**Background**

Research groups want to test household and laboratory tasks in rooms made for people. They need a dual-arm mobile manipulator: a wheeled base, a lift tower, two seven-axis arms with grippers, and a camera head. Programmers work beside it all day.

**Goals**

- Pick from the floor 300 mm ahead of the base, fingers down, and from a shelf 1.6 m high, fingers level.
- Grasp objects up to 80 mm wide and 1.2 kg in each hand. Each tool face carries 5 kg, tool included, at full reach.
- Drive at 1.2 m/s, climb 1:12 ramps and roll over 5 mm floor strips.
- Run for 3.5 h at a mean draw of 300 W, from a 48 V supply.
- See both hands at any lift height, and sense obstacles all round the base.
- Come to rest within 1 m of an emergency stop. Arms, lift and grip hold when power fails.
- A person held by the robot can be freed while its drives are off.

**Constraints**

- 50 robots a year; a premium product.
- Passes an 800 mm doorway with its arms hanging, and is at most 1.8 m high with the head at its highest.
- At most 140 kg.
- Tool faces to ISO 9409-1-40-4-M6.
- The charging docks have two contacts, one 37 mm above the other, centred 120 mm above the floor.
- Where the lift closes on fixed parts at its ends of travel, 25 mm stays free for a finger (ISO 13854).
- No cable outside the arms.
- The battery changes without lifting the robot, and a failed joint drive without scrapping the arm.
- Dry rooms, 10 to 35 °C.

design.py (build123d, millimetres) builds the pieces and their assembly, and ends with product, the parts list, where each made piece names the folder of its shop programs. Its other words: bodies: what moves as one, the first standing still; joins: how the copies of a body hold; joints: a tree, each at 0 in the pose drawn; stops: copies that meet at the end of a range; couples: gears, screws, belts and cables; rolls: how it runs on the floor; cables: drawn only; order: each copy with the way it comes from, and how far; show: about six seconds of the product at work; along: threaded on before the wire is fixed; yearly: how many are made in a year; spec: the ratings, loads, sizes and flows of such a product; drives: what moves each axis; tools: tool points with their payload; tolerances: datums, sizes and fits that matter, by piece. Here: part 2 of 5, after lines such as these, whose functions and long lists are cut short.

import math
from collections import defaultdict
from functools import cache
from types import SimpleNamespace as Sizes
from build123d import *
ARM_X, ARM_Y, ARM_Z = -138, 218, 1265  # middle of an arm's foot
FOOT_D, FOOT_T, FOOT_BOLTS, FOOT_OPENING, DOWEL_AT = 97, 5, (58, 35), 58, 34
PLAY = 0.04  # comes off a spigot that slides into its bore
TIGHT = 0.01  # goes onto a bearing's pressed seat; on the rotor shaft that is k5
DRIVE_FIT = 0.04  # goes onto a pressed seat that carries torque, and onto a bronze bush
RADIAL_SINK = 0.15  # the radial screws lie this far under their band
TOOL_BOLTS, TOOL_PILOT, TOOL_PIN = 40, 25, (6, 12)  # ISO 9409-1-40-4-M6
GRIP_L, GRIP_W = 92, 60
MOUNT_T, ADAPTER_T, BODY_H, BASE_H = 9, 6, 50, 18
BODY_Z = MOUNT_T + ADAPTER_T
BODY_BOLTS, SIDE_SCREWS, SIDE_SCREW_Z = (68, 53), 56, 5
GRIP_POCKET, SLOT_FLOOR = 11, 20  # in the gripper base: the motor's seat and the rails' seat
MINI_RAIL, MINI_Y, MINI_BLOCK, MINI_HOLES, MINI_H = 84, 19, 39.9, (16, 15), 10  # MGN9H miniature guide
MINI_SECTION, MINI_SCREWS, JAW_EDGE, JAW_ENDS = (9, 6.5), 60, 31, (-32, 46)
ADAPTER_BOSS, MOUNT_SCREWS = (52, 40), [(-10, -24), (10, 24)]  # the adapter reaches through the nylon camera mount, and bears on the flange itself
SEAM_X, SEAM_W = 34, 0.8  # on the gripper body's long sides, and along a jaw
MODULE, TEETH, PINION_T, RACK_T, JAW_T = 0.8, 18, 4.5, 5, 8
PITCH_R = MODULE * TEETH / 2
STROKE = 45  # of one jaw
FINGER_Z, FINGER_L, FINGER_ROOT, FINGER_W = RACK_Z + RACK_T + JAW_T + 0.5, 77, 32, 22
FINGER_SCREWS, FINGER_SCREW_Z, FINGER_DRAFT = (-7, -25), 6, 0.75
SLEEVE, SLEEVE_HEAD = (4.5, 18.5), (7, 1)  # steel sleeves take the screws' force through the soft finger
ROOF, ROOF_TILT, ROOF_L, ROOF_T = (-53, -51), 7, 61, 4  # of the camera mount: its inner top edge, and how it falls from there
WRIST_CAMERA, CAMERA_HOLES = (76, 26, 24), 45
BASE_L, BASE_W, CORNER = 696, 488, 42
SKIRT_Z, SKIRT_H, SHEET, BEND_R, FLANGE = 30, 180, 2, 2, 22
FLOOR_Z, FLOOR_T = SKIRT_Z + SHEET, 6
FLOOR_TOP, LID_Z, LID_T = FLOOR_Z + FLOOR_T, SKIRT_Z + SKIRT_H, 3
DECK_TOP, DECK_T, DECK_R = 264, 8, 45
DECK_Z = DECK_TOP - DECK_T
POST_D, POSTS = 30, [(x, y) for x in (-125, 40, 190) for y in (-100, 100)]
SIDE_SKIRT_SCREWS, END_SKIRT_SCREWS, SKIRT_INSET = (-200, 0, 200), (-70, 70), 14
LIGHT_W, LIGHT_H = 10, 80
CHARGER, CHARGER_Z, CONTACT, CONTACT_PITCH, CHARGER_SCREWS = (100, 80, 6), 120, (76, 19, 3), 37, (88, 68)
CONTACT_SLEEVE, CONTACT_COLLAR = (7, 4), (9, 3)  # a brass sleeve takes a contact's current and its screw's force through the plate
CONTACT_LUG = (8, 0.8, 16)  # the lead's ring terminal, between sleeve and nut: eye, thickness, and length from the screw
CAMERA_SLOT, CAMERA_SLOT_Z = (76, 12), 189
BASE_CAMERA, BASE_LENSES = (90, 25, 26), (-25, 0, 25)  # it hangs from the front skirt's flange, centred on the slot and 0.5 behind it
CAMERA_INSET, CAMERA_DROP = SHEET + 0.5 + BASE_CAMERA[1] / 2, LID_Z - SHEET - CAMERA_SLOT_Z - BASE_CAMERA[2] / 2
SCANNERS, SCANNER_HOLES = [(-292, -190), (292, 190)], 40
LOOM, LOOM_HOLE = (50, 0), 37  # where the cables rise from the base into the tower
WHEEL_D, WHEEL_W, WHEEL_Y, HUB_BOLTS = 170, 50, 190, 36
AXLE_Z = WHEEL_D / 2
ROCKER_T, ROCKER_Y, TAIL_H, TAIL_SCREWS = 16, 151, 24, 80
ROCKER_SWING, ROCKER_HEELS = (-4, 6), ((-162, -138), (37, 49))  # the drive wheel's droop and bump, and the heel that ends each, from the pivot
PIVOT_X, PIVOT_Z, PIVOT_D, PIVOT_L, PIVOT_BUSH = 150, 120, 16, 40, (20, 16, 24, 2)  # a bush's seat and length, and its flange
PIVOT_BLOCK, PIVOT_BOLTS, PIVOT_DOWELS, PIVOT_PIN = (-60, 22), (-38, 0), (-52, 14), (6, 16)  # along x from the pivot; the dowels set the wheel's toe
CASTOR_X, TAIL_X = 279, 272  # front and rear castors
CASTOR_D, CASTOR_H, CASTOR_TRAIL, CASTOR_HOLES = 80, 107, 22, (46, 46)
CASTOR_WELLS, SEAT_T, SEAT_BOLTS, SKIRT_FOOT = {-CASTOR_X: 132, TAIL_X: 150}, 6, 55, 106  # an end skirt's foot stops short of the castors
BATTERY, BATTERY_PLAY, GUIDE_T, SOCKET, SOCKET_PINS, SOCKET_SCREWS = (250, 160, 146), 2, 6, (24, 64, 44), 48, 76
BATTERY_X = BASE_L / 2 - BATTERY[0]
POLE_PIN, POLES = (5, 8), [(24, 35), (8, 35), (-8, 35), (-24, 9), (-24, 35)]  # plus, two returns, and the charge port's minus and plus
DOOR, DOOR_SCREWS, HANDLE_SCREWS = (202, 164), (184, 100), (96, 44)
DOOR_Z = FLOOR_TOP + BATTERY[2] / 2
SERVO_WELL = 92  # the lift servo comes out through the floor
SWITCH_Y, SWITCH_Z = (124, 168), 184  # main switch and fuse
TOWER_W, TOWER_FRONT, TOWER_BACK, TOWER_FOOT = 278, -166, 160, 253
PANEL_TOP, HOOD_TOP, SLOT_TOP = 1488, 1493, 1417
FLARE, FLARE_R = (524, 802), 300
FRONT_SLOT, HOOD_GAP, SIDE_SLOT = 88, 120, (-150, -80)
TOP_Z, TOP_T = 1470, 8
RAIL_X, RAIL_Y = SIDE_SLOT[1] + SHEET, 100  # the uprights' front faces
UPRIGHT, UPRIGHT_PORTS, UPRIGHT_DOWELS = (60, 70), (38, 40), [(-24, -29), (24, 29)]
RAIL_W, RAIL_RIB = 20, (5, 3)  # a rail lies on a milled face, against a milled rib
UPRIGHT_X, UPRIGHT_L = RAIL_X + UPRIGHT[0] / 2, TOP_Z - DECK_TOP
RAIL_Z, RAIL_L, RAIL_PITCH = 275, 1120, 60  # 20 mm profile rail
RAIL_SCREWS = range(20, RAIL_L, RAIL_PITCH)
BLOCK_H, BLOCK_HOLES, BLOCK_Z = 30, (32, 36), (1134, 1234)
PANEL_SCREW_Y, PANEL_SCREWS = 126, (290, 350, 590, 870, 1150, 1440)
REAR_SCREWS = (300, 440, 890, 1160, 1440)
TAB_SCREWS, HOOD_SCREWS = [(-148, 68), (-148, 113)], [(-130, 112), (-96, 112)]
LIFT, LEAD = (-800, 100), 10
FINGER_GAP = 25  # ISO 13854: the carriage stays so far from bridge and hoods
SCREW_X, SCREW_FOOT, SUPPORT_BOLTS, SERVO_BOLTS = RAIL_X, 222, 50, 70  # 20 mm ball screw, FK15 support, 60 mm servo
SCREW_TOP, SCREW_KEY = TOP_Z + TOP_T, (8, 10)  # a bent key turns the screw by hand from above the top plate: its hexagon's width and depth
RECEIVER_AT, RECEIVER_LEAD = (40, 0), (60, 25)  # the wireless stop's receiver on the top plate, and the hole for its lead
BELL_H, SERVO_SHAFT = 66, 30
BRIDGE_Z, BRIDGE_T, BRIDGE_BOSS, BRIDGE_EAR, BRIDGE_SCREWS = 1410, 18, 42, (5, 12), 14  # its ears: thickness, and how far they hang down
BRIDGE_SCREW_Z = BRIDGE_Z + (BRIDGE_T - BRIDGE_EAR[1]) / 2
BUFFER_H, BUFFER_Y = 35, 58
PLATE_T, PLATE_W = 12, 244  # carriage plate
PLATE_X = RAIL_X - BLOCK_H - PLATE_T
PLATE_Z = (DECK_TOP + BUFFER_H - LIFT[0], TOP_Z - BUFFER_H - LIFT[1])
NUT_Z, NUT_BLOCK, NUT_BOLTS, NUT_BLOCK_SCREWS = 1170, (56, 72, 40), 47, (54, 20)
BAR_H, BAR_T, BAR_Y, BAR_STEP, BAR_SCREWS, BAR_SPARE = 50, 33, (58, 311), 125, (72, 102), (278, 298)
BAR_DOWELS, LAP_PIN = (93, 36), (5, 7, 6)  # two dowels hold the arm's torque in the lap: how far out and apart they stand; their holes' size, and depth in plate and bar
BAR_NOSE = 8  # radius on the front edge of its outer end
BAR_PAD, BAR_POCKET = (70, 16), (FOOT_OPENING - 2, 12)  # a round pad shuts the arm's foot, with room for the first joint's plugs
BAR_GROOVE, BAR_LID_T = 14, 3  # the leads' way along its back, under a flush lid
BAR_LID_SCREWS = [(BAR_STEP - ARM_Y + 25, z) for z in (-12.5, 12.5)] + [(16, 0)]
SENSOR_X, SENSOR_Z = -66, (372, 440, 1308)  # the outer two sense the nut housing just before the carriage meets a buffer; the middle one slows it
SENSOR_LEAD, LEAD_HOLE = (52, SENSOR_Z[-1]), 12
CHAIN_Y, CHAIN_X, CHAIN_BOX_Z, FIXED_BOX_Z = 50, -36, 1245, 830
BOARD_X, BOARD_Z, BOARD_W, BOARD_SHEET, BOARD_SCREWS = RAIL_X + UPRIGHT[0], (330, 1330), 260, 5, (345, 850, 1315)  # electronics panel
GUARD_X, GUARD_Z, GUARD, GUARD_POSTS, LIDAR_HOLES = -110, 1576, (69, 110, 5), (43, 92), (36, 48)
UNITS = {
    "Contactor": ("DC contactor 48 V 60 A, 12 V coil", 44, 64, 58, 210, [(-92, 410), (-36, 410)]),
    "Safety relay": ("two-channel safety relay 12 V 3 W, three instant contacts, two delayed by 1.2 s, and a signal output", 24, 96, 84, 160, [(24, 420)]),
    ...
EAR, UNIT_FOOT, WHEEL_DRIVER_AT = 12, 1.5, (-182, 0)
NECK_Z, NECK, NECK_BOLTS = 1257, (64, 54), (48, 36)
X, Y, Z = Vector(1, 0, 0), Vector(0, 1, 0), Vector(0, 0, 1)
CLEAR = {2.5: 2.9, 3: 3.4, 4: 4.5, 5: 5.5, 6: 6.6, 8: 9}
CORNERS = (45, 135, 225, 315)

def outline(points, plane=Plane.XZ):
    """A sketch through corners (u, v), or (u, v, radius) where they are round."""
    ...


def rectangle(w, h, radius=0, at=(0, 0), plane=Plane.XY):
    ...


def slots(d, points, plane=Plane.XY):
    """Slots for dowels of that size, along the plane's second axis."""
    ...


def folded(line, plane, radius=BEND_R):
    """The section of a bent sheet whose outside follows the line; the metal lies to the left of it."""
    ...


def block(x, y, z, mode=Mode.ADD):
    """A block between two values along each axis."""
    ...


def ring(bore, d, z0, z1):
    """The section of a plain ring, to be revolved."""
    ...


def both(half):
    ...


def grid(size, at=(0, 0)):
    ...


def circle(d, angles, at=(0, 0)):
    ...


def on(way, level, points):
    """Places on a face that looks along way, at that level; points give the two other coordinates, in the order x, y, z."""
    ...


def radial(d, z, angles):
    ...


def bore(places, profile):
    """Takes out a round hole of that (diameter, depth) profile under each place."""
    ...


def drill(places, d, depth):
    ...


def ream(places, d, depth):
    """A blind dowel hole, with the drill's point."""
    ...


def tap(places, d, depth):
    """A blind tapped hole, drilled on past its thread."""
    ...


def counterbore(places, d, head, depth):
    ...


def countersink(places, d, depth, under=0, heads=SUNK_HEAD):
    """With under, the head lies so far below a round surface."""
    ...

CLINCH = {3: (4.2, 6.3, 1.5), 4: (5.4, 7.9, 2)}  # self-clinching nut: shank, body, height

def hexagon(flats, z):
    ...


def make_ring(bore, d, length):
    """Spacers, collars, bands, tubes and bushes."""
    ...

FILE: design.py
# ---------------------------------------------------------------- gripper
ROOF_PLACE = Pos(0, *ROOF) * Rot(-ROOF_TILT, 0, 0)  # y runs back to the arm along the roof's top
WRIST_CAMERA_PLACE = ROOF_PLACE * Pos(0, -38, ROOF_T)


def make_camera_mount():
    tip, under = ((ROOF_PLACE * Pos(0, -ROOF_L, z)).position for z in (0, ROOF_T))
    inner = (ROOF_PLACE * Pos(0, -9, ROOF_T)).position
    with BuildPart() as mount:
        extrude(outline([(GRIP_W / 2, 0), (GRIP_W / 2, MOUNT_T), (-74, MOUNT_T), (inner.Y, inner.Z, 2), (under.Y, under.Z), (tip.Y, tip.Z), ROOF, (-61, 0, 2)], Plane.YZ), GRIP_L / 2, both=True)
        extrude(rectangle(ADAPTER_BOSS[0] + 0.4, ADAPTER_BOSS[1] + 0.4, 8), MOUNT_T, mode=Mode.SUBTRACT)
        countersink(on(-Z, 0, MOUNT_SCREWS), 2.5, MOUNT_T, RADIAL_SINK)
        countersink([WRIST_CAMERA_PLACE * p for p in on(-Z, -ROOF_T, [(x, 0) for x in both(CAMERA_HOLES / 2)])], 3, ROOF_T)
        extrude(outline([(0, 2), (-63, 2, 3), (-55.5, -41.5, 6), (-70, -41.5), (-70, -34), (-61, -34, 2), (-71, 7, 7), (0, 7)], Plane.YZ), 6, both=True, mode=Mode.SUBTRACT)
    return mount.part


def camera_holes():
    return on(-Z, 0, [(x, 0) for x in both(CAMERA_HOLES / 2)])


def make_depth_camera(length, width, height):
    """It hangs by two screws in z = 0, and looks along +z."""
    with BuildPart() as camera:
        extrude(rectangle(length, width, width / 3), height - 1)
        seam = Plane.XY.offset(height / 2)
        extrude(rectangle(length + 2, width + 2, plane=seam) - rectangle(length - 1.2, width - 1.2, width / 3 - 0.6, plane=seam), 1.2, mode=Mode.SUBTRACT)
        drill(camera_holes(), 3, 6)
    return camera.part


def make_camera_glass(length, width):
    with BuildPart() as glass:
        extrude(rectangle(length - 1, width - 1, width / 3), 1)
        drill(on(Z, 1, [(x * length, 0) for x in (-0.33, -0.1, 0.1, 0.33)]), width / 3, 0.4)
    return glass.part


def make_gripper_adapter():
    """z runs from the tool flange."""
    with BuildPart() as adapter:
        pilot = (TOOL_PILOT - PLAY / 2) / 2
        extrude(rectangle(GRIP_L, GRIP_W, 2, plane=Plane.XY.offset(MOUNT_T)), ADAPTER_T)
        extrude(rectangle(*ADAPTER_BOSS, 8), MOUNT_T)
        revolve(ring(0, 2 * pilot, -4, 0), Axis.Z)
        drill(on(-Z, -4, [(0, 0)]), 19, BODY_Z + 4)
        drill(on(-Y, -ADAPTER_BOSS[1] / 2, [(0, MOUNT_T / 2)]), 6.5, 12)  # the camera's lead
        drill(on(-Z, 0, circle(TOOL_BOLTS, [180])), TOOL_PIN[0], BODY_Z)
        drill(on(Z, BODY_Z, MOUNT_SCREWS), 2.5, ADAPTER_T)
        counterbore(on(Z, BODY_Z, circle(TOOL_BOLTS, CORNERS)), 6, ADAPTER_T - 2, BODY_Z)
        countersink(on(-Z, MOUNT_T, grid(BODY_BOLTS)), 3, ADAPTER_T)
    return adapter.part


def side_screws(z, y):
    return [p for way in (-Y, Y) for p in on(way, way.Y * y, [(x, z) for x in both(SIDE_SCREWS / 2)])]


def make_gripper_body():
    tongue = GRIP_W / 2 - 3.5
    with BuildPart() as body:
        extrude(rectangle(GRIP_L, GRIP_W, 2), BODY_H)
        boss = [(GRIP_L / 2 + 6, 11, 2), (GRIP_L / 2, 17, 7), (GRIP_L / 2, 24), (GRIP_L / 2 - 1, 24)]  # a boss on the button's side
        extrude(outline([(u, -v, *r) for u, v, *r in boss[::-1]] + boss, Plane.XY.offset(BODY_H)), -26)
        extrude(rectangle(72, 2 * tongue, plane=Plane.XY.offset(BODY_H)), GRIP_POCKET - 0.5)
        extrude(rectangle(GRIP_L - 8, GRIP_W - 14, 8.5), BODY_H + GRIP_POCKET, mode=Mode.SUBTRACT)
        block((-40, 40), both(GRIP_W / 2 - 7), (BODY_H, BODY_H + GRIP_POCKET), Mode.SUBTRACT)
        tap(on(-Z, 0, grid(BODY_BOLTS)), 3, 8)
        drill(side_screws(BODY_H + SIDE_SCREW_Z, tongue), 3, 4)
        for y in both(GRIP_W / 2):
            extrude(outline(circle(SEAM_W, range(0, 360, 90), (SEAM_X, y)), Plane.XY), BODY_H, mode=Mode.SUBTRACT)
        drill(on(-Z, BODY_H - 26, [(GRIP_L / 2 + 3, y) for y in both(8)]), 2.5, 4)
    return body.part


def gear_motor_holes(z):
    return on(Z, z, [(x, 0) for x in both(14)])


def make_gripper_base():
    reach = STROKE / 2 + MINI_BLOCK / 2
    with BuildPart() as base:
        extrude(rectangle(GRIP_L, GRIP_W, 2), BASE_H)
        block(both(GRIP_L / 2), both(MINI_Y + 5), (BASE_H, SLOT_FLOOR + MINI_H - 1))
        block(both(reach), both(GRIP_W / 2), (SLOT_FLOOR, SLOT_FLOOR + MINI_H), Mode.SUBTRACT)  # its ends stop the blocks
        extrude(rectangle(GRIP_L - 8, GRIP_W - 6.9, 4.5), GRIP_POCKET, mode=Mode.SUBTRACT)
        drill(on(Z, SLOT_FLOOR, [(0, 0)]), 12, SLOT_FLOOR - GRIP_POCKET)
        counterbore(gear_motor_holes(SLOT_FLOOR), 3, 3.5, SLOT_FLOOR - GRIP_POCKET)
        drill(on(Z, SLOT_FLOOR, grid((MINI_SCREWS, 2 * MINI_Y))), CLEAR[4], SLOT_FLOOR - GRIP_POCKET)
        countersink(side_screws(SIDE_SCREW_Z, GRIP_W / 2), 3, 3.5)
    return base.part


def make_gear_motor():
    with BuildPart() as motor:
        revolve(outline([(0, -54), (16, -54), (16, -24), (18, -24), (18, 0), (5.95, 0), (5.95, 2), (3.05, 2), (3.05, -14), (0, -14)]), Axis.Z)
        drill(gear_motor_holes(0), 3, 6)
    return motor.part


def make_gear_motor_shaft():
    top = SLOT_FLOOR - GRIP_POCKET + MINI_H + PINION_T
    with BuildPart() as shaft:
        revolve(ring(0, 5.98, -13.9, top), Axis.Z)
        block((2.5, 4), both(3), (10, top), Mode.SUBTRACT)
    return shaft.part


def make_pinion():
    base = PITCH_R * math.cos(math.radians(20))
    involute = lambda r: math.tan(math.acos(base / r)) - math.acos(base / r)
    half = lambda r: math.degrees((math.pi * MODULE / 2 - 0.06) / 2 / PITCH_R + involute(PITCH_R) - involute(max(r, base)))
    radii = [PITCH_R - 1.25 * MODULE, base, *(base + (PITCH_R + MODULE - base) * k / 4 for k in range(1, 5))]
    tooth = [(r, -half(r)) for r in radii] + [(r, half(r)) for r in radii[::-1]]
    with BuildPart() as pinion:
        extrude(outline([circle(2 * r, [90 + 360 * k / TEETH + a])[0] for k in range(TEETH) for r, a in tooth], Plane.XY), PINION_T)
        revolve(ring(0, 12, -7.5, 0), Axis.Z)
        drill(on(Z, PINION_T, [(0, 0)]), 6, PINION_T + 7.5)
        drill(on(X, 6, [(0, -4)]), 3, 4)
    return pinion.part


def make_set_screw():
    with BuildPart() as screw:
        revolve(outline([(0, 0), (1.5, 0), (1.5, -2.5), (1, -3), (0, -3)]), Axis.Z)
        extrude(hexagon(1.5, 0), -1.2, mode=Mode.SUBTRACT)
    return screw.part


def guide(width, height, play=0):
    """The section of a profile rail, with its two ball tracks."""
    w, a, b, groove = width / 2 + play, 0.5 * height - play, 0.8 * height + play, 0.11 * width
    side = [(w, -play), (w, a), (w - groove, a + groove / 2), (w - groove, b - groove / 2), (w, b), (w, height + play)]
    return side + [(-u, v) for u, v in side[::-1]]


def mini_rail_holes():
    return on(-Z, 0, [(x, 0) for x in both(MINI_SCREWS / 2)])


def make_mini_rail():
    with BuildPart() as rail:
        extrude(outline(guide(*MINI_SECTION), Plane.YZ), MINI_RAIL / 2, both=True)
        drill(mini_rail_holes(), 4, MINI_SECTION[1])
    return rail.part


def make_mini_block():
    with BuildPart() as carriage:
        block(both(MINI_BLOCK / 2), both(10), (2, MINI_H))
        extrude(outline(guide(*MINI_SECTION, 0.03), Plane.YZ), MINI_BLOCK, both=True, mode=Mode.SUBTRACT)
        drill(on(Z, MINI_H, grid(MINI_HOLES)), 3, 3)
    return carriage.part


JAW_SCREWS = grid(MINI_HOLES, (STROKE / 2, -MINI_Y))
RACK_ENDS, RACK_GAPS = (-6.3, 51.5), range(-2, 21)


def make_rack():
    slope, gap = math.tan(math.radians(20)), math.pi * MODULE / 4 + 0.03
    tip, root = -PITCH_R + MODULE, -PITCH_R - 1.25 * MODULE
    teeth = [(k * math.pi * MODULE + side * (gap + (y + PITCH_R) * slope), y) for k in RACK_GAPS for side, y in ((-1, tip), (-1, root), (1, root), (1, tip))]
    with BuildPart() as rack:
        extrude(outline([(RACK_ENDS[0], -JAW_EDGE), (RACK_ENDS[1], -JAW_EDGE), (RACK_ENDS[1], tip), *teeth[::-1], (RACK_ENDS[0], tip)], Plane.XY), RACK_T)
        drill(on(Z, RACK_T, JAW_SCREWS), CLEAR[3], RACK_T)
    return rack.part


def make_jaw():
    with BuildPart() as jaw:
        extrude(outline([*((x, -JAW_EDGE, 1) for x in JAW_ENDS), *((x, -6.5, 1) for x in JAW_ENDS[::-1])], Plane.XY), JAW_T)
        block((-30, -2), (-18, -FINGER_W / 2), (JAW_T, JAW_T + 12))
        extrude(outline(circle(SEAM_W, range(0, 360, 90), (-JAW_EDGE, JAW_T / 2)), Plane.YZ), 50, both=True, mode=Mode.SUBTRACT)  # a seam along its outer edge
        counterbore(on(Z, JAW_T, JAW_SCREWS), 3, 3.5, JAW_T)
        drill(on(Y, -FINGER_W / 2, [(x, JAW_T + 0.5 + FINGER_SCREW_Z) for x in FINGER_SCREWS]), 3, 7)
    return jaw.part


def finger_holes():
    return on(Y, FINGER_W / 2, [(x, FINGER_SCREW_Z) for x in FINGER_SCREWS])


def make_finger_sleeve():
    with BuildPart() as sleeve:
        revolve(ring(3.2, SLEEVE[0], -SLEEVE[1], 0), Axis.Z)
        revolve(ring(3.2, SLEEVE_HEAD[0], -SLEEVE_HEAD[1], 0), Axis.Z)
    return sleeve.part


def make_finger():
    """A fin-ray finger of TPU, 95 Shore A: two skins and leaning ribs, which wrap round what they press. Its mould parts at y = 0."""
    skin_t, rib, root, ribs, half = 2, 1.4, 11.5, 11, FINGER_W / 2
    back = lambda z: -FINGER_ROOT + (FINGER_ROOT - 3) * (max(z - root, 0) / (FINGER_L - root)) ** 1.7
    with BuildPart() as finger:
        for y in (0, half):
            less = y * math.tan(math.radians(FINGER_DRAFT))
            face, tip = -0.25 - less, FINGER_L - less
            curve = [(back(z) + less, z) for z in (root + (tip - root) * k / 6 for k in range(7))]
            with BuildSketch(Plane.XZ.offset(y)):
                with BuildLine():
                    Polyline(curve[-1], (face, tip), (face, less), (less - FINGER_ROOT, less), curve[0])
                    Spline(curve)
                make_face()
        loft()
        extrude(rectangle(4, 5, 0, (back(38) - 1.5, 37.5), Plane.XZ), half - 3, taper=FINGER_DRAFT)  # lug
        for k in range(ribs):
            low, high = root + 5.2 * k + rib / 2, root + 5.2 * (k + 1) - rib / 2
            lean = 0.3 * k
            window = [(-skin_t, low + lean), (-skin_t, high + lean + 0.3), (back(high) + 1.2 * skin_t, high), (back(low) + 1.2 * skin_t, low)]
            extrude(outline([(*corner, 0.5) for corner in window], Plane.XZ.offset(half)), half, dir=Y, taper=FINGER_DRAFT, mode=Mode.SUBTRACT)
        mirror(about=Plane.XZ)
        core = rectangle(7.5, 7.5, 1, (sum(FINGER_SCREWS) / 2, FINGER_SCREW_Z), Plane.XZ.offset(half))
        extrude(core, FINGER_W - skin_t, dir=Y, taper=FINGER_DRAFT, mode=Mode.SUBTRACT)
        seat = FINGER_W - SLEEVE[1] + SLEEVE_HEAD[1]
        bore(finger_holes(), [(SLEEVE_HEAD[0] + 0.6, 0), (SLEEVE_HEAD[0] + 0.4, seat), (SLEEVE[0] + 0.2, seat), (SLEEVE[0], half), (SLEEVE[0] + 0.3, FINGER_W)])
    return finger.part


# ---------------------------------------------------------------- base
def octagon(inset, corner):
    x, y = BASE_L / 2 - inset, BASE_W / 2 - inset
    half = [(x, corner - y, 3), (x, y - corner, 3), (x - corner, y, 3), (corner - x, y, 3)]
    return outline(half + [(-u, -v, r) for u, v, r in half], Plane.XY)


def ears(name, at=(0, 0)):
    """The two screw holes of a bought electrical unit."""
    return [(at[0], at[1] + a) for a in both((UNITS[name][2] + EAR) / 2)]


def castor_place(x, y):
    """A castor's axis on its seat, with the skirt's corner toward +x and +y."""
    return Pos(x, y, CASTOR_H) * Rot(0, 0, math.degrees(math.atan2(y / abs(y), x / abs(x))) - 45)


def seat_bolts(place=Location()):
    """The three bolts of a castor's seat."""
    return [tuple((place * Pos(*p)).position)[:2] for p in grid((2 * SEAT_BOLTS, 2 * SEAT_BOLTS))[:3]]


SIDE_SKIRT_HOLES = [(x, y) for x in SIDE_SKIRT_SCREWS for y in both(BASE_W / 2 - SKIRT_INSET)]
REAR_FOOT_SCREWS = both(SKIRT_FOOT - 11)
LID_SCREWS = SIDE_SKIRT_HOLES + [(x, y) for x in both(BASE_L / 2 - SKIRT_INSET) for y in END_SKIRT_SCREWS]
SKIRT_SCREWS = [(x, y) for x, y in LID_SCREWS if x < CASTOR_X] + [(BASE_L / 2 - SKIRT_INSET, y) for y in REAR_FOOT_SCREWS]
PIVOT_Y = ROCKER_Y - (ROCKER_T + PIVOT_L) / 2
PIVOT_W = PIVOT_L - 2 * PIVOT_BUSH[3] - 0.2  # with both flanges the block has 0.2 of end play on its screw
PIVOT_SCREWS = [(PIVOT_X + x, y) for x in PIVOT_BOLTS for y in both(PIVOT_Y)]
GUIDE_HOLES = [(-9, -12), (40, 8)]  # from the battery's front corner
GUIDE_SCREWS = [(BATTERY_X + x, side * (BATTERY[1] / 2 + y)) for side in both(1) for x, y in GUIDE_HOLES]
SOCKET_HOLES = [(-SOCKET[0] / 2, y) for y in both(SOCKET_SCREWS / 2)]


def make_floor_plate():
    with BuildPart() as plate:
        extrude(octagon(5, 48), FLOOR_T)
        for y in both(WHEEL_Y):
            extrude(rectangle(WHEEL_D, WHEEL_W + 8, 6, (0, y)), FLOOR_T, mode=Mode.SUBTRACT)
        with BuildSketch():
            for x, well in CASTOR_WELLS.items():  # they open toward the corners
                with Locations(*(Pos(0, 0, -CASTOR_H) * castor_place(x, y) * Rot(0, 0, 45) * Pos(well / 2, 0) for y in both(ROCKER_Y))):
                    SlotCenterToCenter(well, well)
            with Locations(*((PIVOT_X + PIVOT_DOWELS[0], y) for y in both(PIVOT_Y))):  # a pivot block's front dowel stands in a slot, its rear one in a reamed hole
                SlotCenterToCenter(2, PIVOT_PIN[0] + 0.1)
        extrude(amount=FLOOR_T, mode=Mode.SUBTRACT)
        top = lambda points: on(Z, FLOOR_T, points)
        drill(top([(SCREW_X, 0)]), SERVO_WELL, FLOOR_T)
        drill(top(POSTS + PIVOT_SCREWS), CLEAR[8], FLOOR_T)
        drill(top([(PIVOT_X + PIVOT_DOWELS[1], y) for y in both(PIVOT_Y)]), PIVOT_PIN[0], FLOOR_T)
        drill(top([p for y in both(ROCKER_Y) for p in seat_bolts(castor_place(-CASTOR_X, y))]), 6, FLOOR_T)
        drill(top(GUIDE_SCREWS), 5, FLOOR_T)
        drill(top(SKIRT_SCREWS + ears("Wheel driver", WHEEL_DRIVER_AT) + [(BATTERY_X + x, y) for x, y in SOCKET_HOLES]), 4, FLOOR_T)
    return plate.part


def make_deck_post():
    length = DECK_Z - FLOOR_TOP
    with BuildPart() as post:
        revolve(outline([(0, 0), (POST_D / 2 - 1, 0), (POST_D / 2, 1), (POST_D / 2, length - 1), (POST_D / 2 - 1, length), (0, length)]), Axis.Z)
        tap(on(-Z, 0, [(0, 0)]) + on(Z, length, [(0, 0)]), 8, 20)
    return post.part


def make_castor_seat():
    edge, lobe = SEAT_BOLTS + 10, 12 - SEAT_BOLTS
    with BuildPart() as seat:
        extrude(outline([(-edge, -edge, 10), (edge, -edge, 10), (edge, lobe, 10), (34, 34, 10), (lobe, edge, 10), (-edge, edge, 10)], Plane.XY), SEAT_T)
        drill(on(Z, SEAT_T, seat_bolts()), CLEAR[6], SEAT_T)
        drill(on(Z, SEAT_T, grid(CASTOR_HOLES)), 6, SEAT_T)
    return seat.part


def make_rocker_seat():
    with BuildPart() as seat:
        extrude(rectangle(TAIL_SCREWS + 20, 64, 8), SEAT_T)
        drill(on(Z, SEAT_T, grid(CASTOR_HOLES) + [(x, 0) for x in both(TAIL_SCREWS / 2)]), 6, SEAT_T)
    return seat.part


def make_seat_spacer():
    return make_ring(7, 16, CASTOR_H - FLOOR_TOP)


def make_castor_plate():
    with BuildPart() as plate:
        extrude(rectangle(60, 60, 6), -3)
        revolve(outline([(0, -3), (16, -3), (16, -8), (6, -8), (6, -14), (10, -14), (10, -16), (0, -16)]), Axis.Z)
        drill(on(Z, 0, grid(CASTOR_HOLES)), CLEAR[6], 3)
    return plate.part


def make_castor_fork():
    axle = CASTOR_D / 2 - CASTOR_H
    with BuildPart() as fork:
        revolve(ring(12.1, 44, -13.9, -8.05), Axis.Z)
        for y in (-14, 16.5):
            extrude(outline([(-15, -10), (15, -10), (CASTOR_TRAIL + 9, axle - 8, 5), (CASTOR_TRAIL - 9, axle - 8, 5)], Plane.XZ.offset(-y)), 2.5)
        with Locations((CASTOR_TRAIL, 0, axle)):
            Cylinder(4, 33, rotation=(90, 0, 0))
    return fork.part


def make_castor_wheel():
    with BuildPart() as wheel:
        revolve(outline([(4.04, -13.8), (9, -13.8), (9, -12), (CASTOR_D / 2, -12, 4), (CASTOR_D / 2, 12, 4), (9, 12), (9, 13.8), (4.04, 13.8)]), Axis.Z)
    return wheel.part


HUB_FACE = ROCKER_Y + ROCKER_T / 2 - WHEEL_Y  # the hub motor's mounting face, from the wheel's middle


def hub_holes():
    return on(-Z, HUB_FACE, circle(HUB_BOLTS, CORNERS))


def make_hub_stator():
    with BuildPart() as stator:
        revolve(outline([(0, HUB_FACE), (25, HUB_FACE), (25, -18), (60, -18), (60, 16), (12, 16), (12, 20), (0, 20)]), Axis.Z)
        drill(hub_holes(), 6, 13)
    return stator.part


def make_hub_wheel():
    w, r = WHEEL_W / 2, WHEEL_D / 2
    with BuildPart() as wheel:
        revolve(outline([(25.05, -w), (r, -w, 8), (r, w, 8), (0, w), (0, 20.1), (12.05, 20.1), (12.05, 18), (61, 18), (61, -20), (25.05, -20)]), Axis.Z)
    return wheel.part


TAIL_Z = CASTOR_H + SEAT_T


def make_rocker():
    """x runs back from the wheel's axle, y is the height above the floor, and z is across. At each end of its swing a heel lies flat on the floor plate."""
    face, end, top = ROCKER_T / 2, TAIL_X + TAIL_SCREWS / 2 + 10, TAIL_Z + TAIL_H
    heel = lambda x, swing: (PIVOT_X + x, PIVOT_Z - (PIVOT_Z - FLOOR_TOP - x * math.sin(swing)) / math.cos(swing))
    front, rear = ([heel(x, math.radians(swing)) for x in ends] for ends, swing in zip(ROCKER_HEELS, ROCKER_SWING))
    belly = 2 * PIVOT_Z - top
    with BuildPart() as rocker:
        extrude(outline([(-30, AXLE_Z - 20, 10), *front, (32, AXLE_Z - 6, 30), (PIVOT_X - 30, belly, 60), (rear[0][0] - 14, belly, 12), *rear, (rear[1][0] + 6, TAIL_Z, 8),
                         (end, TAIL_Z, 2), (end, top, 2), (PIVOT_X - 40, top, 100), (-30, AXLE_Z + 25, 20)], Plane.XY), face, both=True)
        drill(on(Z, face, [(PIVOT_X, PIVOT_Z)]), 12, ROCKER_T)
        drill(on(Z, face, [(0, AXLE_Z)]), 16, ROCKER_T)  # the motor's cable
        drill(on(Z, face, circle(HUB_BOLTS, CORNERS, (0, AXLE_Z))), CLEAR[6], ROCKER_T)
        drill(on(Y, top, [(TAIL_X + x, 0) for x in both(TAIL_SCREWS / 2)]), CLEAR[6], TAIL_H)
    return rocker.part


def make_rocker_bush():
    """Its flange stands on z = 0."""
    seat, length, flange, thick = PIVOT_BUSH
    with BuildPart() as bush:
        revolve(ring(PIVOT_D, seat + DRIVE_FIT, thick - length, 0), Axis.Z)
        revolve(ring(PIVOT_D, flange, 0, thick), Axis.Z)
    return bush.part


def pivot_dowels():
    return on(-Z, 0, [(x, 0) for x in PIVOT_DOWELS])

def make_pivot_block():
    (front, rear), height = PIVOT_BLOCK, PIVOT_Z - FLOOR_TOP
    with BuildPart() as pivot:
        extrude(outline([(front, 0), (rear, 0), (rear, height + 18, 16), (2 - rear, height + 18, 16), (front, 24, 10)]), PIVOT_W / 2, both=True)
        drill(on(Y, PIVOT_W / 2, [(0, height)]), PIVOT_BUSH[0], PIVOT_W)
        tap(on(-Z, 0, [(x, 0) for x in PIVOT_BOLTS]), 8, 17)
        ream(pivot_dowels(), PIVOT_PIN[0], PIVOT_PIN[1] - FLOOR_T + 1.5)
    return pivot.part


def make_shoulder_screw():
    with BuildPart() as screw:
        r = PIVOT_D / 2 - 0.02
        revolve(outline([(0, -18), (6, -18), (6, 0), (r, 0), (r, PIVOT_L), (12, PIVOT_L), (12, PIVOT_L + 11), (0, PIVOT_L + 11)]), Axis.Z)
        extrude(hexagon(8, PIVOT_L + 11), -6, mode=Mode.SUBTRACT)
    return screw.part


def skirt_flanges(top, top_screws, foot, foot_screws):
    """The flanges of a skirt whose outside is y = 0, each so far to both sides, with their reliefs and screw holes."""
    for z, half, line in ((SKIRT_H, top, [(FLANGE, SKIRT_H), (0, SKIRT_H), (0, SKIRT_H - 10)]), (0, foot, [(0, 10), (0, 0), (FLANGE, 0)])):
        block(both(half + SHEET), (-1, SHEET + 1), (z - 5, z + 5), Mode.SUBTRACT)
        extrude(folded(line, Plane.YZ), half, both=True)
    drill(on(-Z, 0, [(x, SKIRT_INSET) for x in foot_screws]), CLEAR[4], SHEET)
    drill(on(Z, SKIRT_H, [(x, SKIRT_INSET) for x in top_screws]), CLINCH[4][0], SHEET)


def light_place(side):
    """The middle of a skirt's cut corner, at its foot; y points in."""
    return Pos(side * (BASE_L - CORNER) / 2, CORNER / 2, 0) * Rot(0, 0, 45 * side)


def make_side_skirt():
    x, wing = BASE_L / 2 - CORNER, CORNER - 0.5
    with BuildPart() as skirt:
        extrude(folded([(-x - wing, wing), (-x, 0), (x, 0), (x + wing, wing)], Plane.XY), SKIRT_H)
        skirt_flanges(x - 16, SIDE_SKIRT_SCREWS, x - 16, SIDE_SKIRT_SCREWS)
        with Locations(light_place(-1), light_place(1)):
            Box(LIGHT_W, 10, 2 * LIGHT_H, mode=Mode.SUBTRACT)
    return skirt.part


def make_end_skirt(front):
    half, z = BASE_W / 2 - CORNER - 1.5, CHARGER_Z - SKIRT_Z
    with BuildPart() as skirt:
        block(both(half), (0, SHEET), (0, SKIRT_H))
        skirt_flanges(half - 12, END_SKIRT_SCREWS, SKIRT_FOOT, END_SKIRT_SCREWS if front else REAR_FOOT_SCREWS)
        if front:
            extrude(rectangle(*CAMERA_SLOT, 2, (0, CAMERA_SLOT_Z - SKIRT_Z), Plane.XZ), -SHEET, mode=Mode.SUBTRACT)
            drill(on(Z, SKIRT_H, [(x, CAMERA_INSET) for x in both(CAMERA_HOLES / 2)]), CLEAR[3], SHEET)
            extrude(rectangle(40, 60, 4, (0, z), Plane.XZ), -SHEET, mode=Mode.SUBTRACT)
            drill(on(-Y, 0, grid(CHARGER_SCREWS, (0, z))), CLEAR[3], SHEET)
        else:
            block(both(BATTERY[1] / 2 + BATTERY_PLAY), (0, FLANGE), (0, FLOOR_TOP + BATTERY[2] + BATTERY_PLAY - SKIRT_Z), Mode.SUBTRACT)
            drill(on(-Y, 0, grid(DOOR_SCREWS, (0, DOOR_Z - SKIRT_Z))), CLINCH[4][0], SHEET)
            drill(on(-Y, 0, [(x, SWITCH_Z - SKIRT_Z) for x in SWITCH_Y]), 22.4, SHEET)
            for x in (side * u for side in both(1) for u in range(120, 181, 15)):  # air inlet
                extrude(rectangle(5, 60, 2, (x, z), Plane.XZ), -SHEET, mode=Mode.SUBTRACT)
    return skirt.part


def make_light_strip():
    with BuildPart() as light:
        block(both(LIGHT_W / 2 - 0.3), (-0.5, SHEET), (0, LIGHT_H - 0.3))
        block(both(LIGHT_W), (SHEET, SHEET + 6), (0, LIGHT_H + 6))
        for seat in on(-Y, -0.5, [(0, z) for z in (4, LIGHT_H - 4)]):  # the heads of the two screws that hold its diffuser
            add(seat * make_ring(4.2, 5, 1).moved(Pos(0, 0, -1)), mode=Mode.SUBTRACT)
            extrude(seat * hexagon(1.5, 0), -1.2, mode=Mode.SUBTRACT)
    return light.part


def contact_places():
    return [(0, y) for y in both(CONTACT_PITCH / 2)]


def make_charging_plate():
    with BuildPart() as plate:
        extrude(rectangle(*CHARGER[:2], 3), CHARGER[2])
        for at in contact_places():
            extrude(rectangle(CONTACT[0] + 0.4, CONTACT[1] + 0.4, 4.2, at, Plane.XY.offset(CHARGER[2])), -2, mode=Mode.SUBTRACT)
        drill(on(Z, CHARGER[2] - 2, contact_places()), CONTACT_SLEEVE[0] + 0.2, CONTACT_SLEEVE[1])
        drill(on(Z, CHARGER[2], grid(CHARGER_SCREWS)), 3, CHARGER[2])
    return plate.part


def make_charging_contact():
    with BuildPart() as contact:
        extrude(rectangle(*CONTACT[:2], 4), CONTACT[2])
        countersink(on(Z, CONTACT[2], [(0, 0)]), 4, CONTACT[2])
    return contact.part


def make_contact_sleeve():
    """z = 0 is the back of the charging plate."""
    with BuildPart() as sleeve:
        revolve(ring(CLEAR[4], CONTACT_SLEEVE[0], 0, CONTACT_SLEEVE[1]), Axis.Z)
        revolve(ring(CLEAR[4], CONTACT_COLLAR[0], -CONTACT_COLLAR[1], 0), Axis.Z)
    return sleeve.part


def make_ring_terminal():
    eye, thickness, length = CONTACT_LUG
    with BuildPart() as lug:
        revolve(ring(CLEAR[4], eye, 0, thickness), Axis.Z)
        block((eye / 2 - 1, length), both(2.5), (0, thickness))
        add(Location(Plane.YZ.offset(length / 2)) * Pos(0, 3) * make_ring(4, 5.6, length / 2))  # the crimp barrel
    return lug.part


def scanner_holes(at=(0, 0)):
    return [(at[0] + x, at[1]) for x in both(SCANNER_HOLES / 2)]


def make_skirt_lid():
    with BuildPart() as lid:
        extrude(octagon(2, CORNER - 1), LID_T)
        top = lambda points: on(Z, LID_T, points)
        drill(top(POSTS), POST_D + 2, LID_T)
        drill(top([(SCREW_X, 0)]), 92, LID_T)
        drill(top([LOOM]), LOOM_HOLE, LID_T)
        drill(top(SCANNERS), 12, LID_T)
        drill(top(LID_SCREWS), CLEAR[4], LID_T)
        drill(top([p for at in SCANNERS for p in scanner_holes(at)]), CLEAR[3], LID_T)
        drill(top([(CAMERA_INSET - BASE_L / 2, y) for y in both(CAMERA_HOLES / 2)]), 7, LID_T)  # for the heads of the camera's screws
    return lid.part


def make_grommet(hole, plate):
    r, lip = hole / 2, 1.2
    with BuildPart() as grommet:
        revolve(outline([(r - 2.5, -2, 1), (r + lip, -2), (r + lip, 0), (r, 0), (r, plate), (r + 3, plate), (r + 3, plate + 2), (r - 2.5, plate + 2, 1)]), Axis.Z)
    return grommet.part


def make_scanner():
    with BuildPart() as scanner:
        revolve(outline([(0, 0), (31, 0), (31, 18), (29, 18), (28, 40, 4), (0, 40)]), Axis.Z)
        drill(on(-Z, 0, scanner_holes()), 3, 7)
    return scanner.part


def make_base_camera():
    """It hangs by two screws in z = 0, and looks along +y."""
    length, depth, height = BASE_CAMERA
    with BuildPart() as camera:
        extrude(rectangle(length, depth, 4), height)
        drill(camera_holes(), 3, 7)
        drill(on(Y, depth / 2, [(x, height / 2) for x in BASE_LENSES]), 8, 0.4)
    return camera.part


UPRIGHT_SCREWS = [p for y in both(RAIL_Y) for p in grid(UPRIGHT_PORTS, (UPRIGHT_X, y))]
UPRIGHT_PINS = [(UPRIGHT_X + u, y + v) for y in both(RAIL_Y) for u, v in UPRIGHT_DOWELS]
BUFFERS = [(PLATE_X + PLATE_T / 2, y) for y in both(BUFFER_Y)]
COVER_SCREWS = [(x, side * y) for x, y in TAB_SCREWS for side in both(1)]


def make_deck():
    with BuildPart() as deck:
        extrude(rectangle(BASE_L, BASE_W + 4, DECK_R), DECK_T)
        extrude(rectangle(30, 36, 3, (276, -131)), DECK_T, mode=Mode.SUBTRACT)
        top = lambda points: on(Z, DECK_T, points)
        drill(top([(SCREW_X, 0)]), 40.5, DECK_T)  # the screw's support floats here until the lowered carriage has lined it up
        drill(top([LOOM]), LOOM_HOLE, DECK_T)
        drill(top(circle(SUPPORT_BOLTS, CORNERS, (SCREW_X, 0))), CLEAR[5], DECK_T)
        drill(top(UPRIGHT_SCREWS), CLEAR[8], DECK_T)
        drill(top(UPRIGHT_PINS), 5, DECK_T)
        countersink(top(POSTS), 8, DECK_T)
        drill(top(BUFFERS), 6, DECK_T)
        drill(top(COVER_SCREWS), 4, DECK_T)
    return deck.part


def make_unit(name):
    """A bought electrical unit: a ribbed case on a foot with two screw ears."""
    _, width, length, height, *_ = UNITS[name]
    with BuildPart() as unit:
        extrude(rectangle(width, length, 3), height)
        extrude(rectangle(min(width - 6, 40), length + 2 * EAR, 3), UNIT_FOOT)
        if width >= 64:
            with Locations((0, 0, height)), GridLocations(8, 0, int(width / 8) - 1, 1):
                Box(4, length - 36, 8, mode=Mode.SUBTRACT)
        drill(on(Z, UNIT_FOOT, ears(name)), CLEAR[4], UNIT_FOOT)
    return unit.part


def battery_holes():
    return on(X, BATTERY[0], grid(HANDLE_SCREWS, (0, BATTERY[2] / 2)))


def socket_pins(way):
    return on(way, 0, [(y, SOCKET[2] / 2) for y in both(SOCKET_PINS / 2)])


def poles(way, x=0):
    return on(way, x, POLES)


def make_battery():
    """Its origin is the middle of its front lower edge."""
    with BuildPart() as battery:
        extrude(rectangle(*BATTERY[:2], 6, (BATTERY[0] / 2, 0)), BATTERY[2])
        drill(battery_holes(), 5, 12)
        drill(socket_pins(-X), 8.6, 16)
        drill(poles(-X), POLE_PIN[0], POLE_PIN[1] + 1)
    return battery.part


def make_battery_socket():
    """Its two pins lead the contacts in, and hold the battery's nose down."""
    length, width, height = SOCKET
    with BuildPart() as socket:
        block((-length, -0.5), both(width / 2), (0, height))
        block((-length, -0.5), both(SOCKET_SCREWS / 2 + 6), (0, 6))
        pin = revolve(outline([(0, -0.5), (4, -0.5), (4, 9), (2, 14), (0, 14)]), Axis.Z, mode=Mode.PRIVATE)
        add([place * pin for place in socket_pins(X)])
        drill(on(Z, 6, SOCKET_HOLES), CLEAR[4], 6)
        drill(poles(X), POLE_PIN[0], length)
    return socket.part


def make_socket_contact():
    """Its cable end is z = 0."""
    r, length = POLE_PIN[0] / 2, SOCKET[0] + POLE_PIN[1]
    with BuildPart() as contact:
        revolve(outline([(0, 0), (r, 0), (r, length - 2), (r - 1, length), (0, length)]), Axis.Z)
    return contact.part


def make_battery_guide():
    """Side guide and end stop, round a front corner of the battery; it is turned over for the other side."""
    with BuildPart() as corner:
        extrude(outline([(-18, -26, 3), (-0.5, -26, 3), (-0.5, 0.5, 2), (48, 0.5), (72, 7, 2), (72, 16, 2), (-18, 16, 3)], Plane.XY), GUIDE_T / 2, both=True)
        drill(on(Z, GUIDE_T / 2, GUIDE_HOLES), CLEAR[5], GUIDE_T)
    return corner.part


def make_battery_door():
    with BuildPart() as door:
        extrude(rectangle(*DOOR, 6), SHEET)
        drill(on(Z, SHEET, grid(DOOR_SCREWS)), CLEAR[4], SHEET)
        drill(on(Z, SHEET, grid(HANDLE_SCREWS)), CLEAR[5], SHEET)
    return door.part


def make_battery_handle():
    """Its spring folds the bail flat, and it is drawn so, in one piece"""
    with BuildPart() as handle:
        extrude(rectangle(HANDLE_SCREWS[0] + 14, HANDLE_SCREWS[1] + 14, 5), SHEET)
        block(both(36), (-6, 6), (SHEET, 12))
        bail = Plane.XY.offset(4)
        extrude(rectangle(124, 52, 14, (0, -22.5), bail) - rectangle(110, 38, 7, (0, -22.5), bail), 7)
        drill(on(Z, SHEET, grid(HANDLE_SCREWS)), CLEAR[5], SHEET)
    return handle.part


def make_panel_switch(head):
    """A 22 mm panel switch or fuse holder; the panel's face is z = 0."""
    with BuildPart() as switch:
        revolve(outline([(0, -42), (11, -42), (11, 0), (15, 0), (15, 6), (9, 6), (9, 14), (head / 2, 14), (head / 2, 24, 4), (0, 26)]), Axis.Z)
    return switch.part


def make_release_button():
    with BuildPart() as button:
        revolve(outline([(0, -42), (11, -42), (11, 0), (15, 0), (15, 8, 1), (11, 8), (11, 5), (0, 5)]), Axis.Z)
    return button.part


# ---------------------------------------------------------------- lift
def make_upright():
    depth, width = UPRIGHT
    up = lambda heights: [z - DECK_TOP for z in heights]
    with BuildPart() as upright:
        extrude(outline([(-depth / 2, -width / 2), (depth / 2, -width / 2, 2), (depth / 2, width / 2, 2), (-depth / 2, width / 2)], Plane.XY), UPRIGHT_L)
        block((-depth / 2 - RAIL_RIB[1], -depth / 2), (-RAIL_W / 2 - RAIL_RIB[0], -RAIL_W / 2), (0, RAIL_Z + RAIL_L - DECK_TOP))
        quarter = [(22, 12, 2), (11, 12, 3), (11, 30, 2)]
        half = quarter + [(-u, v, r) for u, v, r in quarter[::-1]]
        extrude(outline(half + [(-u, -v, r) for u, v, r in half], Plane.XY), UPRIGHT_L, mode=Mode.SUBTRACT)
        drill(on(-Z, 0, grid(UPRIGHT_PORTS)), 6.8, UPRIGHT_L)
        drill(on(-Z, 0, grid(UPRIGHT_PORTS)) + on(Z, UPRIGHT_L, grid(UPRIGHT_PORTS)), 8, 22)
        ream(on(-Z, 0, UPRIGHT_DOWELS) + on(Z, UPRIGHT_L, UPRIGHT_DOWELS), 5, 7)
        front = lambda points: on(-X, -depth / 2, points)
        drill(front([(0, z) for z in up(RAIL_Z + z for z in RAIL_SCREWS)]), 5, 8)
        drill(front([(y, BRIDGE_SCREW_Z - DECK_TOP) for y in both(BRIDGE_SCREWS / 2)]), 5, 8)
        tap(front([(y, z) for y in both(PANEL_SCREW_Y - RAIL_Y + 1) for z in up(PANEL_SCREWS)]), 3, 5)
        drill(on(X, depth / 2, [(0, z) for z in up(BOARD_SCREWS)]), 5, 8)
        tap(on(-Y, -width / 2, [(SENSOR_X - UPRIGHT_X, z + a) for z in up(SENSOR_Z) for a in both(9)]), 3, 7)
    return upright.part


def make_rail():
    with BuildPart() as rail:
        extrude(outline(guide(RAIL_W, 17.5), Plane.YZ), RAIL_L)
        counterbore(on(Z, 17.5, [(x, 0) for x in RAIL_SCREWS]), 5, 8.5, 17.5)
    return rail.part


def block_holes():
    return on(Z, BLOCK_H, grid(BLOCK_HOLES[::-1]))


def make_rail_block():
    with BuildPart() as carriage:
        block(both(25), both(22), (4.6, BLOCK_H))
        block(both(38.5), both(21), (5, BLOCK_H - 1))
        extrude(outline(guide(RAIL_W, 17.5, 0.04), Plane.YZ), 40, both=True, mode=Mode.SUBTRACT)
        drill(block_holes(), 5, 6)
    return carriage.part


SUPPORT_Z = (DECK_TOP - 25, DECK_TOP + 15)


def make_ball_screw():
    z, seat = lambda height: height - SCREW_FOOT, (15 + TIGHT) / 2
    with BuildPart() as screw:
        revolve(outline([(0, 0), (6, 0), (6, z(SUPPORT_Z[0])), (7.5, z(SUPPORT_Z[0])), (7.5, z(SUPPORT_Z[1])), (10, z(SUPPORT_Z[1])), (10, z(BRIDGE_Z)),
                         (seat, z(BRIDGE_Z)), (seat, z(BRIDGE_Z + 12)), (7, z(BRIDGE_Z + 12)), (7, z(SCREW_TOP)), (0, z(SCREW_TOP))]), Axis.Z)
        extrude(hexagon(SCREW_KEY[0], z(SCREW_TOP)), -SCREW_KEY[1], mode=Mode.SUBTRACT)
    return screw.part


def make_ball_nut():
    with BuildPart() as nut:
        revolve(outline([(10.05, -10), (29, -10), (29, 0), (17.98, 0), (17.98, 40), (10.05, 40)]), Axis.Z)
        block(both(22), both(30), (-10, 40), Mode.INTERSECT)
        drill(on(Z, 0, circle(NUT_BOLTS, CORNERS)), CLEAR[6], 10)
    return nut.part


def make_screw_support():
    with BuildPart() as support:
        revolve(outline([(13.05, -17), (19.98, -17), (19.98, 0), (31.5, 0), (31.5, 15), (13.05, 15), (13.05, 8), (15, 8), (15, -10), (13.05, -10)]), Axis.Z)
        block(both(26), both(26), (-17, 15), Mode.INTERSECT)
        counterbore(on(Z, 15, circle(SUPPORT_BOLTS, CORNERS)), 5, 6, 15)
    return support.part


def make_support_race():
    with BuildPart() as inner:
        revolve(outline([(7.49, -25), (13, -25), (13, -9.95), (14.95, -9.95), (14.95, 7.95), (13, 7.95), (13, 15), (7.49, 15)]), Axis.Z)
    return inner.part


def make_motor_bell():
    with BuildPart() as bell:
        revolve(outline([(25.4, 0), (41, 0), (41, 12), (31, 12, 2), (31, BELL_H), (20.4, BELL_H), (20, BELL_H - 0.4), (20, BELL_H - 17), (25, BELL_H - 17), (25, 0.4)]), Axis.Z)
        drill(on(-Z, 0, circle(SERVO_BOLTS, CORNERS)), 5, 12)
        tap(on(Z, BELL_H, circle(SUPPORT_BOLTS, CORNERS)), 5, 10)
        drill(radial(62, BELL_H - 23.5, (0, 180)), 12, 8)  # a hexagon key reaches the coupling's upper clamp
    return bell.part


def make_lift_servo():
    with BuildPart() as servo:
        extrude(rectangle(60, 60, 4), -8)
        extrude(outline(circle(64.8, [22.5 + 45 * k for k in range(8)]), Plane.XY.offset(-8)), -132)
        revolve(ring(0, 49.96, 0, 3), Axis.Z)
        bore(on(Z, 3, [(0, 0)]), [(14.1, 0), (14.1, 16), (31, 16), (31, 86), (0, 86)])
        drill(on(Z, 0, circle(SERVO_BOLTS, CORNERS)), CLEAR[5], 8)
    return servo.part


def make_lift_servo_rotor():
    with BuildPart() as rotor:
        revolve(outline([(0, -82.9), (15, -82.9), (15, -13.1), (7, -13.1), (7, SERVO_SHAFT), (0, SERVO_SHAFT)]), Axis.Z)
    return rotor.part


def make_coupling():
    with BuildPart() as coupling:
        revolve(outline([(7, 0), (17, 0), (17, 11), (14, 11), (14, 22), (17, 22), (17, 33), (6, 33), (6, 20), (7, 20)]), Axis.Z)
    return coupling.part


def bridge_holes():
    return on(-X, -BRIDGE_EAR[0], [(y + a, BRIDGE_SCREW_Z - BRIDGE_Z) for y in both(RAIL_Y) for a in both(BRIDGE_SCREWS / 2)])


def make_bridge():
    """It lies between the uprights and hangs on two thin ears, a finger's gap behind the carriage plate."""
    (ear, drop), inner = BRIDGE_EAR, RAIL_Y - UPRIGHT[1] / 2
    half = [(-BRIDGE_BOSS / 2, BRIDGE_BOSS / 2, 9), (-ear, BRIDGE_BOSS / 2, 6.5), (-ear, 116), (0, 116), (0, 58, 6.5), (24, 58, 8)]
    with BuildPart() as bridge:
        extrude(outline([(u, -v, *r) for u, v, *r in half] + half[::-1], Plane.XY), BRIDGE_T)
        for side in both(1):
            block((-ear, 0), (side * inner, side * 116), (-drop, 0))
        bore(on(-Z, 0, [(0, 0)]), [(32, 0), (32, 11), (27, 11), (27, BRIDGE_T)])  # floating 6002
        countersink(bridge_holes(), 5, ear)
    return bridge.part


def make_buffer():
    with BuildPart() as buffer:
        revolve(outline([(0, -7), (3, -7), (3, 0), (10, 0), (10, BUFFER_H, 3), (0, BUFFER_H)]), Axis.Z)
    return buffer.part


def make_proximity_switch():
    with BuildPart() as switch:
        block(both(6), both(14), (0, 8))
        block(both(6), both(5), (8, RAIL_Y - UPRIGHT[1] / 2 - NUT_BLOCK[1] / 2 - 1.5))
        drill(on(Z, 8, [(0, y) for y in both(9)]), CLEAR[3], 8)
    return switch.part


BLOCK_SCREWS = [p for y in both(RAIL_Y) for z in BLOCK_Z for p in grid(BLOCK_HOLES, (y, z))]
NUT_SCREWS = grid(NUT_BLOCK_SCREWS, (0, NUT_Z + NUT_BLOCK[2] / 2))
LAP_SCREWS = [(y, z) for y in BAR_SCREWS for z in both(15)]
LAP_DOWELS = [(BAR_DOWELS[0], z) for z in both(BAR_DOWELS[1] / 2)]
CHAIN_BOX_SCREWS = [(-CHAIN_Y, CHAIN_BOX_Z + z) for z in (-32, -8)]


def make_carriage_plate():
    """y is across and z is the height above the shoulders."""
    low, high = (z - ARM_Z for z in PLATE_Z)
    front = lambda points: on(-X, 0, [(y, z - ARM_Z) for y, z in points])
    with BuildPart() as plate:
        notch, sill = BRIDGE_BOSS / 2 + FINGER_GAP, BRIDGE_Z - FINGER_GAP - LIFT[1] - ARM_Z  # it clears the bridge's boss
        half = [(PLATE_W / 2, low, 6), (PLATE_W / 2, high, 6), (notch, high, 2), (notch, sill, 6)]
        extrude(outline(half + [(-u, v, r) for u, v, r in half[::-1]], Plane.YZ), PLATE_T)
        for y in both(CHAIN_Y - 1):
            extrude(rectangle(30, 18, 6.5, (y, 0), Plane.YZ), PLATE_T, mode=Mode.SUBTRACT)  # the arms' cables
        extrude(rectangle(110, 44, 8, (0, low + 40), Plane.YZ), PLATE_T, mode=Mode.SUBTRACT)
        drill(front([(0, NECK_Z)]), 16, PLATE_T)
        counterbore(front(BLOCK_SCREWS), 5, 5.5, PLATE_T)
        counterbore(front(NUT_SCREWS), 6, 6.5, PLATE_T)
        counterbore(front(CHAIN_BOX_SCREWS), 4, 6, PLATE_T)
        drill(front([(side * y, ARM_Z + z) for y, z in LAP_SCREWS for side in both(1)]), 6, PLATE_T)
        drill(front([(side * y, ARM_Z + z) for y, z in LAP_DOWELS for side in both(1)]), *LAP_PIN[:2])
        drill(front(grid(NECK_BOLTS, (0, NECK_Z))), 5, PLATE_T)
    return plate.part


def make_nut_housing():
    length, width, height = NUT_BLOCK
    with BuildPart() as housing:
        extrude(rectangle(length, width, 3, (length / 2 - BLOCK_H, 0)), height)
        drill(on(Z, height, [(0, 0)]), 36, height)
        tap(on(-Z, 0, circle(NUT_BOLTS, CORNERS)), 6, 12)
        tap(on(-X, -BLOCK_H, grid(NUT_BLOCK_SCREWS, (0, height / 2))), 6, 12)
    return housing.part


def bar_lid_outline(start, play):
    """From start to the lid's outer end: a strip between the arm's screws, with two ears. It lies in the bar's back."""
    ears, end, strip, wide = BAR_LID_SCREWS[0][0] + 10 + play, BAR_LID_SCREWS[-1][0] + 7 + play, 10 + play, 18 + play
    half = [(start, wide), (ears, wide, 3.5 + play), (ears, strip, 3.5 - play), (end, strip, 6.5 + play)]
    return outline(half + [(u, -v, *r) for u, v, *r in half[::-1]], Plane.YZ.offset(BAR_T))


def make_shoulder_bar():
    """x runs back from the arm's foot, and y out from the arm's axis."""
    (inner, outer), step, lap, groove = (y - ARM_Y for y in BAR_Y), BAR_STEP - ARM_Y, PLATE_X - ARM_X, BAR_GROOVE / 2
    with BuildPart() as bar:
        extrude(outline([(0, inner), (lap, inner), (lap, step), (BAR_T, step), (BAR_T, outer), (0, outer, BAR_NOSE)], Plane.XY), BAR_H / 2, both=True)
        with BuildSketch(Plane.YZ) as pad:
            Circle(BAR_PAD[0] / 2)
            Rectangle(2 * BAR_PAD[0], BAR_H)
            fillet([v for v in pad.vertices() if 1 < abs(v.X) < BAR_PAD[0] / 2 - 1], 6.5)
        extrude(amount=BAR_PAD[1])
        extrude(outline([(inner - 10, -groove), (10, -groove, 6.5), (10, groove, 6.5), (inner - 10, groove)], Plane.YZ.offset(BAR_T)), 7 - BAR_T, mode=Mode.SUBTRACT)
        extrude(bar_lid_outline(step - 1, 0.3), -BAR_LID_T, mode=Mode.SUBTRACT)
        with BuildSketch(Plane.YZ):
            Circle(BAR_POCKET[0] / 2)
        extrude(amount=BAR_POCKET[1], mode=Mode.SUBTRACT)
        tap(on(X, BAR_T - BAR_LID_T, BAR_LID_SCREWS), 3, 7)
        counterbore(on(X, BAR_T, grid(FOOT_BOLTS)), 6, 8, BAR_T)
        drill(on(-X, 0, [(DOWEL_AT, 0)]), 5, 7)
        counterbore(on(-X, 0, [(y - ARM_Y, z) for y, z in LAP_SCREWS]), 6, 7, lap)
        hole, slot = ((y - ARM_Y, z) for y, z in LAP_DOWELS)  # one dowel stands in a reamed hole, the other in a slot
        drill(on(X, lap, [hole]), LAP_PIN[0], LAP_PIN[2])
        extrude(slots(LAP_PIN[0], [slot], Plane.YZ.offset(lap)), -LAP_PIN[2], mode=Mode.SUBTRACT)
        tap(on(-X, 0, [(y - ARM_Y, z) for y in BAR_SPARE for z in both(FOOT_BOLTS[1] / 2)]), 6, 12)
    return bar.part


def make_bar_lid():
    """Its dam shuts the groove's inner end, down to the leads and up to the carriage plate's edge."""
    step, lap = BAR_STEP - ARM_Y, PLATE_X - ARM_X
    with BuildPart() as lid:
        extrude(bar_lid_outline(step, 0), -BAR_LID_T)
        block((lap + 0.3, BAR_T), (PLATE_W / 2 - ARM_Y + 0.5, step + 3), both(BAR_GROOVE / 2 - 0.3))
        countersink(on(X, BAR_T, BAR_LID_SCREWS), 3, BAR_LID_T)
    return lid.part


def make_chain_box(depth):
    """Junction box and end bracket of the energy chain."""
    with BuildPart() as box:
        extrude(rectangle(24, 80, 3), depth)
        drill(chain_box_holes(), 4, 10)
    return box.part


def chain_box_holes():
    return on(-Z, 0, [(0, z - CHAIN_BOX_Z) for _, z in CHAIN_BOX_SCREWS])


def make_electronics_panel():
    """x is across, and y the height above the floor."""
    low, high = BOARD_Z
    with BuildPart() as panel:
        extrude(rectangle(BOARD_W, high - low, 6, (0, (low + high) / 2)), BOARD_SHEET)
        top = lambda points: on(Z, BOARD_SHEET, points)
        drill(top([(y, z) for y in both(RAIL_Y) for z in BOARD_SCREWS]), CLEAR[5], BOARD_SHEET)
        drill(top([p for name, unit in UNITS.items() for at in unit[5] for p in ears(name, at)]), 4, BOARD_SHEET)
        drill(top([(CHAIN_Y, FIXED_BOX_Z + z - CHAIN_BOX_Z) for _, z in CHAIN_BOX_SCREWS]), CLEAR[4], BOARD_SHEET)
        extrude(rectangle(20, 34, 6, (CHAIN_Y, FIXED_BOX_Z + 20)), BOARD_SHEET, mode=Mode.SUBTRACT)
        drill(top([SENSOR_LEAD]), LEAD_HOLE, BOARD_SHEET)
    return panel.part


GUARD_LEAD = (GUARD_X + GUARD_POSTS[0] / 2 + 14, GUARD_POSTS[1] / 2 + 6)


def make_top_plate():
    front, back = TOWER_FRONT + 5, TOWER_BACK - 5
    with BuildPart() as plate:
        extrude(rectangle(back - front, TOWER_W - 10, 4, ((front + back) / 2, 0)), TOP_T)
        top = lambda points: on(Z, TOP_T, points)
        drill(top(UPRIGHT_SCREWS), CLEAR[8], TOP_T)
        drill(top(UPRIGHT_PINS), 5, TOP_T)
        drill(top(BUFFERS), 6, TOP_T)
        drill(top(COVER_SCREWS + [(x, side * y) for x, y in HOOD_SCREWS for side in both(1)]), 4, TOP_T)
        drill(top(grid(GUARD_POSTS, (GUARD_X, 0))), CLEAR[4], TOP_T)
        drill(top([GUARD_LEAD]), LEAD_HOLE, TOP_T)
        drill(top([(SCREW_X, 0)]), 18, TOP_T)  # the lift screw's upper end turns here
        drill(top([RECEIVER_LEAD]), 8, TOP_T)
        drill(top(ears("Stop receiver", RECEIVER_AT)), 4, TOP_T)
    return plate.part


# ---------------------------------------------------------------- tower covers; z is the height above the deck
def rear_line(behind=0):
    """The tower's back, from the deck up: (x, z)."""
    return [(TOWER_FOOT + behind, 0), (TOWER_FOOT + behind, FLARE[0] - DECK_TOP), (TOWER_BACK + behind, FLARE[1] - DECK_TOP), (TOWER_BACK + behind, PANEL_TOP - DECK_TOP)]


def rear_screws():
    return [(TOWER_FOOT if z < FLARE[0] else TOWER_BACK, z - DECK_TOP) for z in REAR_SCREWS]


def make_side_panel(side):
    y, lip, front, top = -TOWER_W / 2, 20, SIDE_SLOT[1], PANEL_TOP - DECK_TOP
    a, b, c, d = rear_line(-0.5)
    with BuildPart() as panel:
        extrude(outline([(front + 4, 0), a, (*b, FLARE_R), (*c, FLARE_R), (*d, 6), (front + 4, top)], Plane.XZ.offset(-y)), -SHEET)
        extrude(folded([(front, y + lip), (front, y), (front + 10, y)], Plane.XY), TOP_Z - 2 - DECK_TOP)
        for x, low, high in ((TOWER_FOOT, 14, FLARE[0] - 60 - DECK_TOP), (TOWER_BACK, FLARE[1] + 60 - DECK_TOP, top - 24)):
            block((x - 5, x + 1), (y - 1, y + 3), (low - SHEET, high + SHEET), Mode.SUBTRACT)
            extrude(folded([(x - 10, y), (x, y), (x, y + lip)], Plane.XY.offset(low)), high - low)
        drill(on(-X, front, [(-PANEL_SCREW_Y - 1, z - DECK_TOP) for z in PANEL_SCREWS]), CLEAR[3], SHEET)
        for x, z in rear_screws():
            drill(on(X, x, [(-PANEL_SCREW_Y, z)]), CLINCH[3][0], SHEET)
        if side > 0:
            mirror(about=Plane.XZ, mode=Mode.REPLACE)
    return panel.part
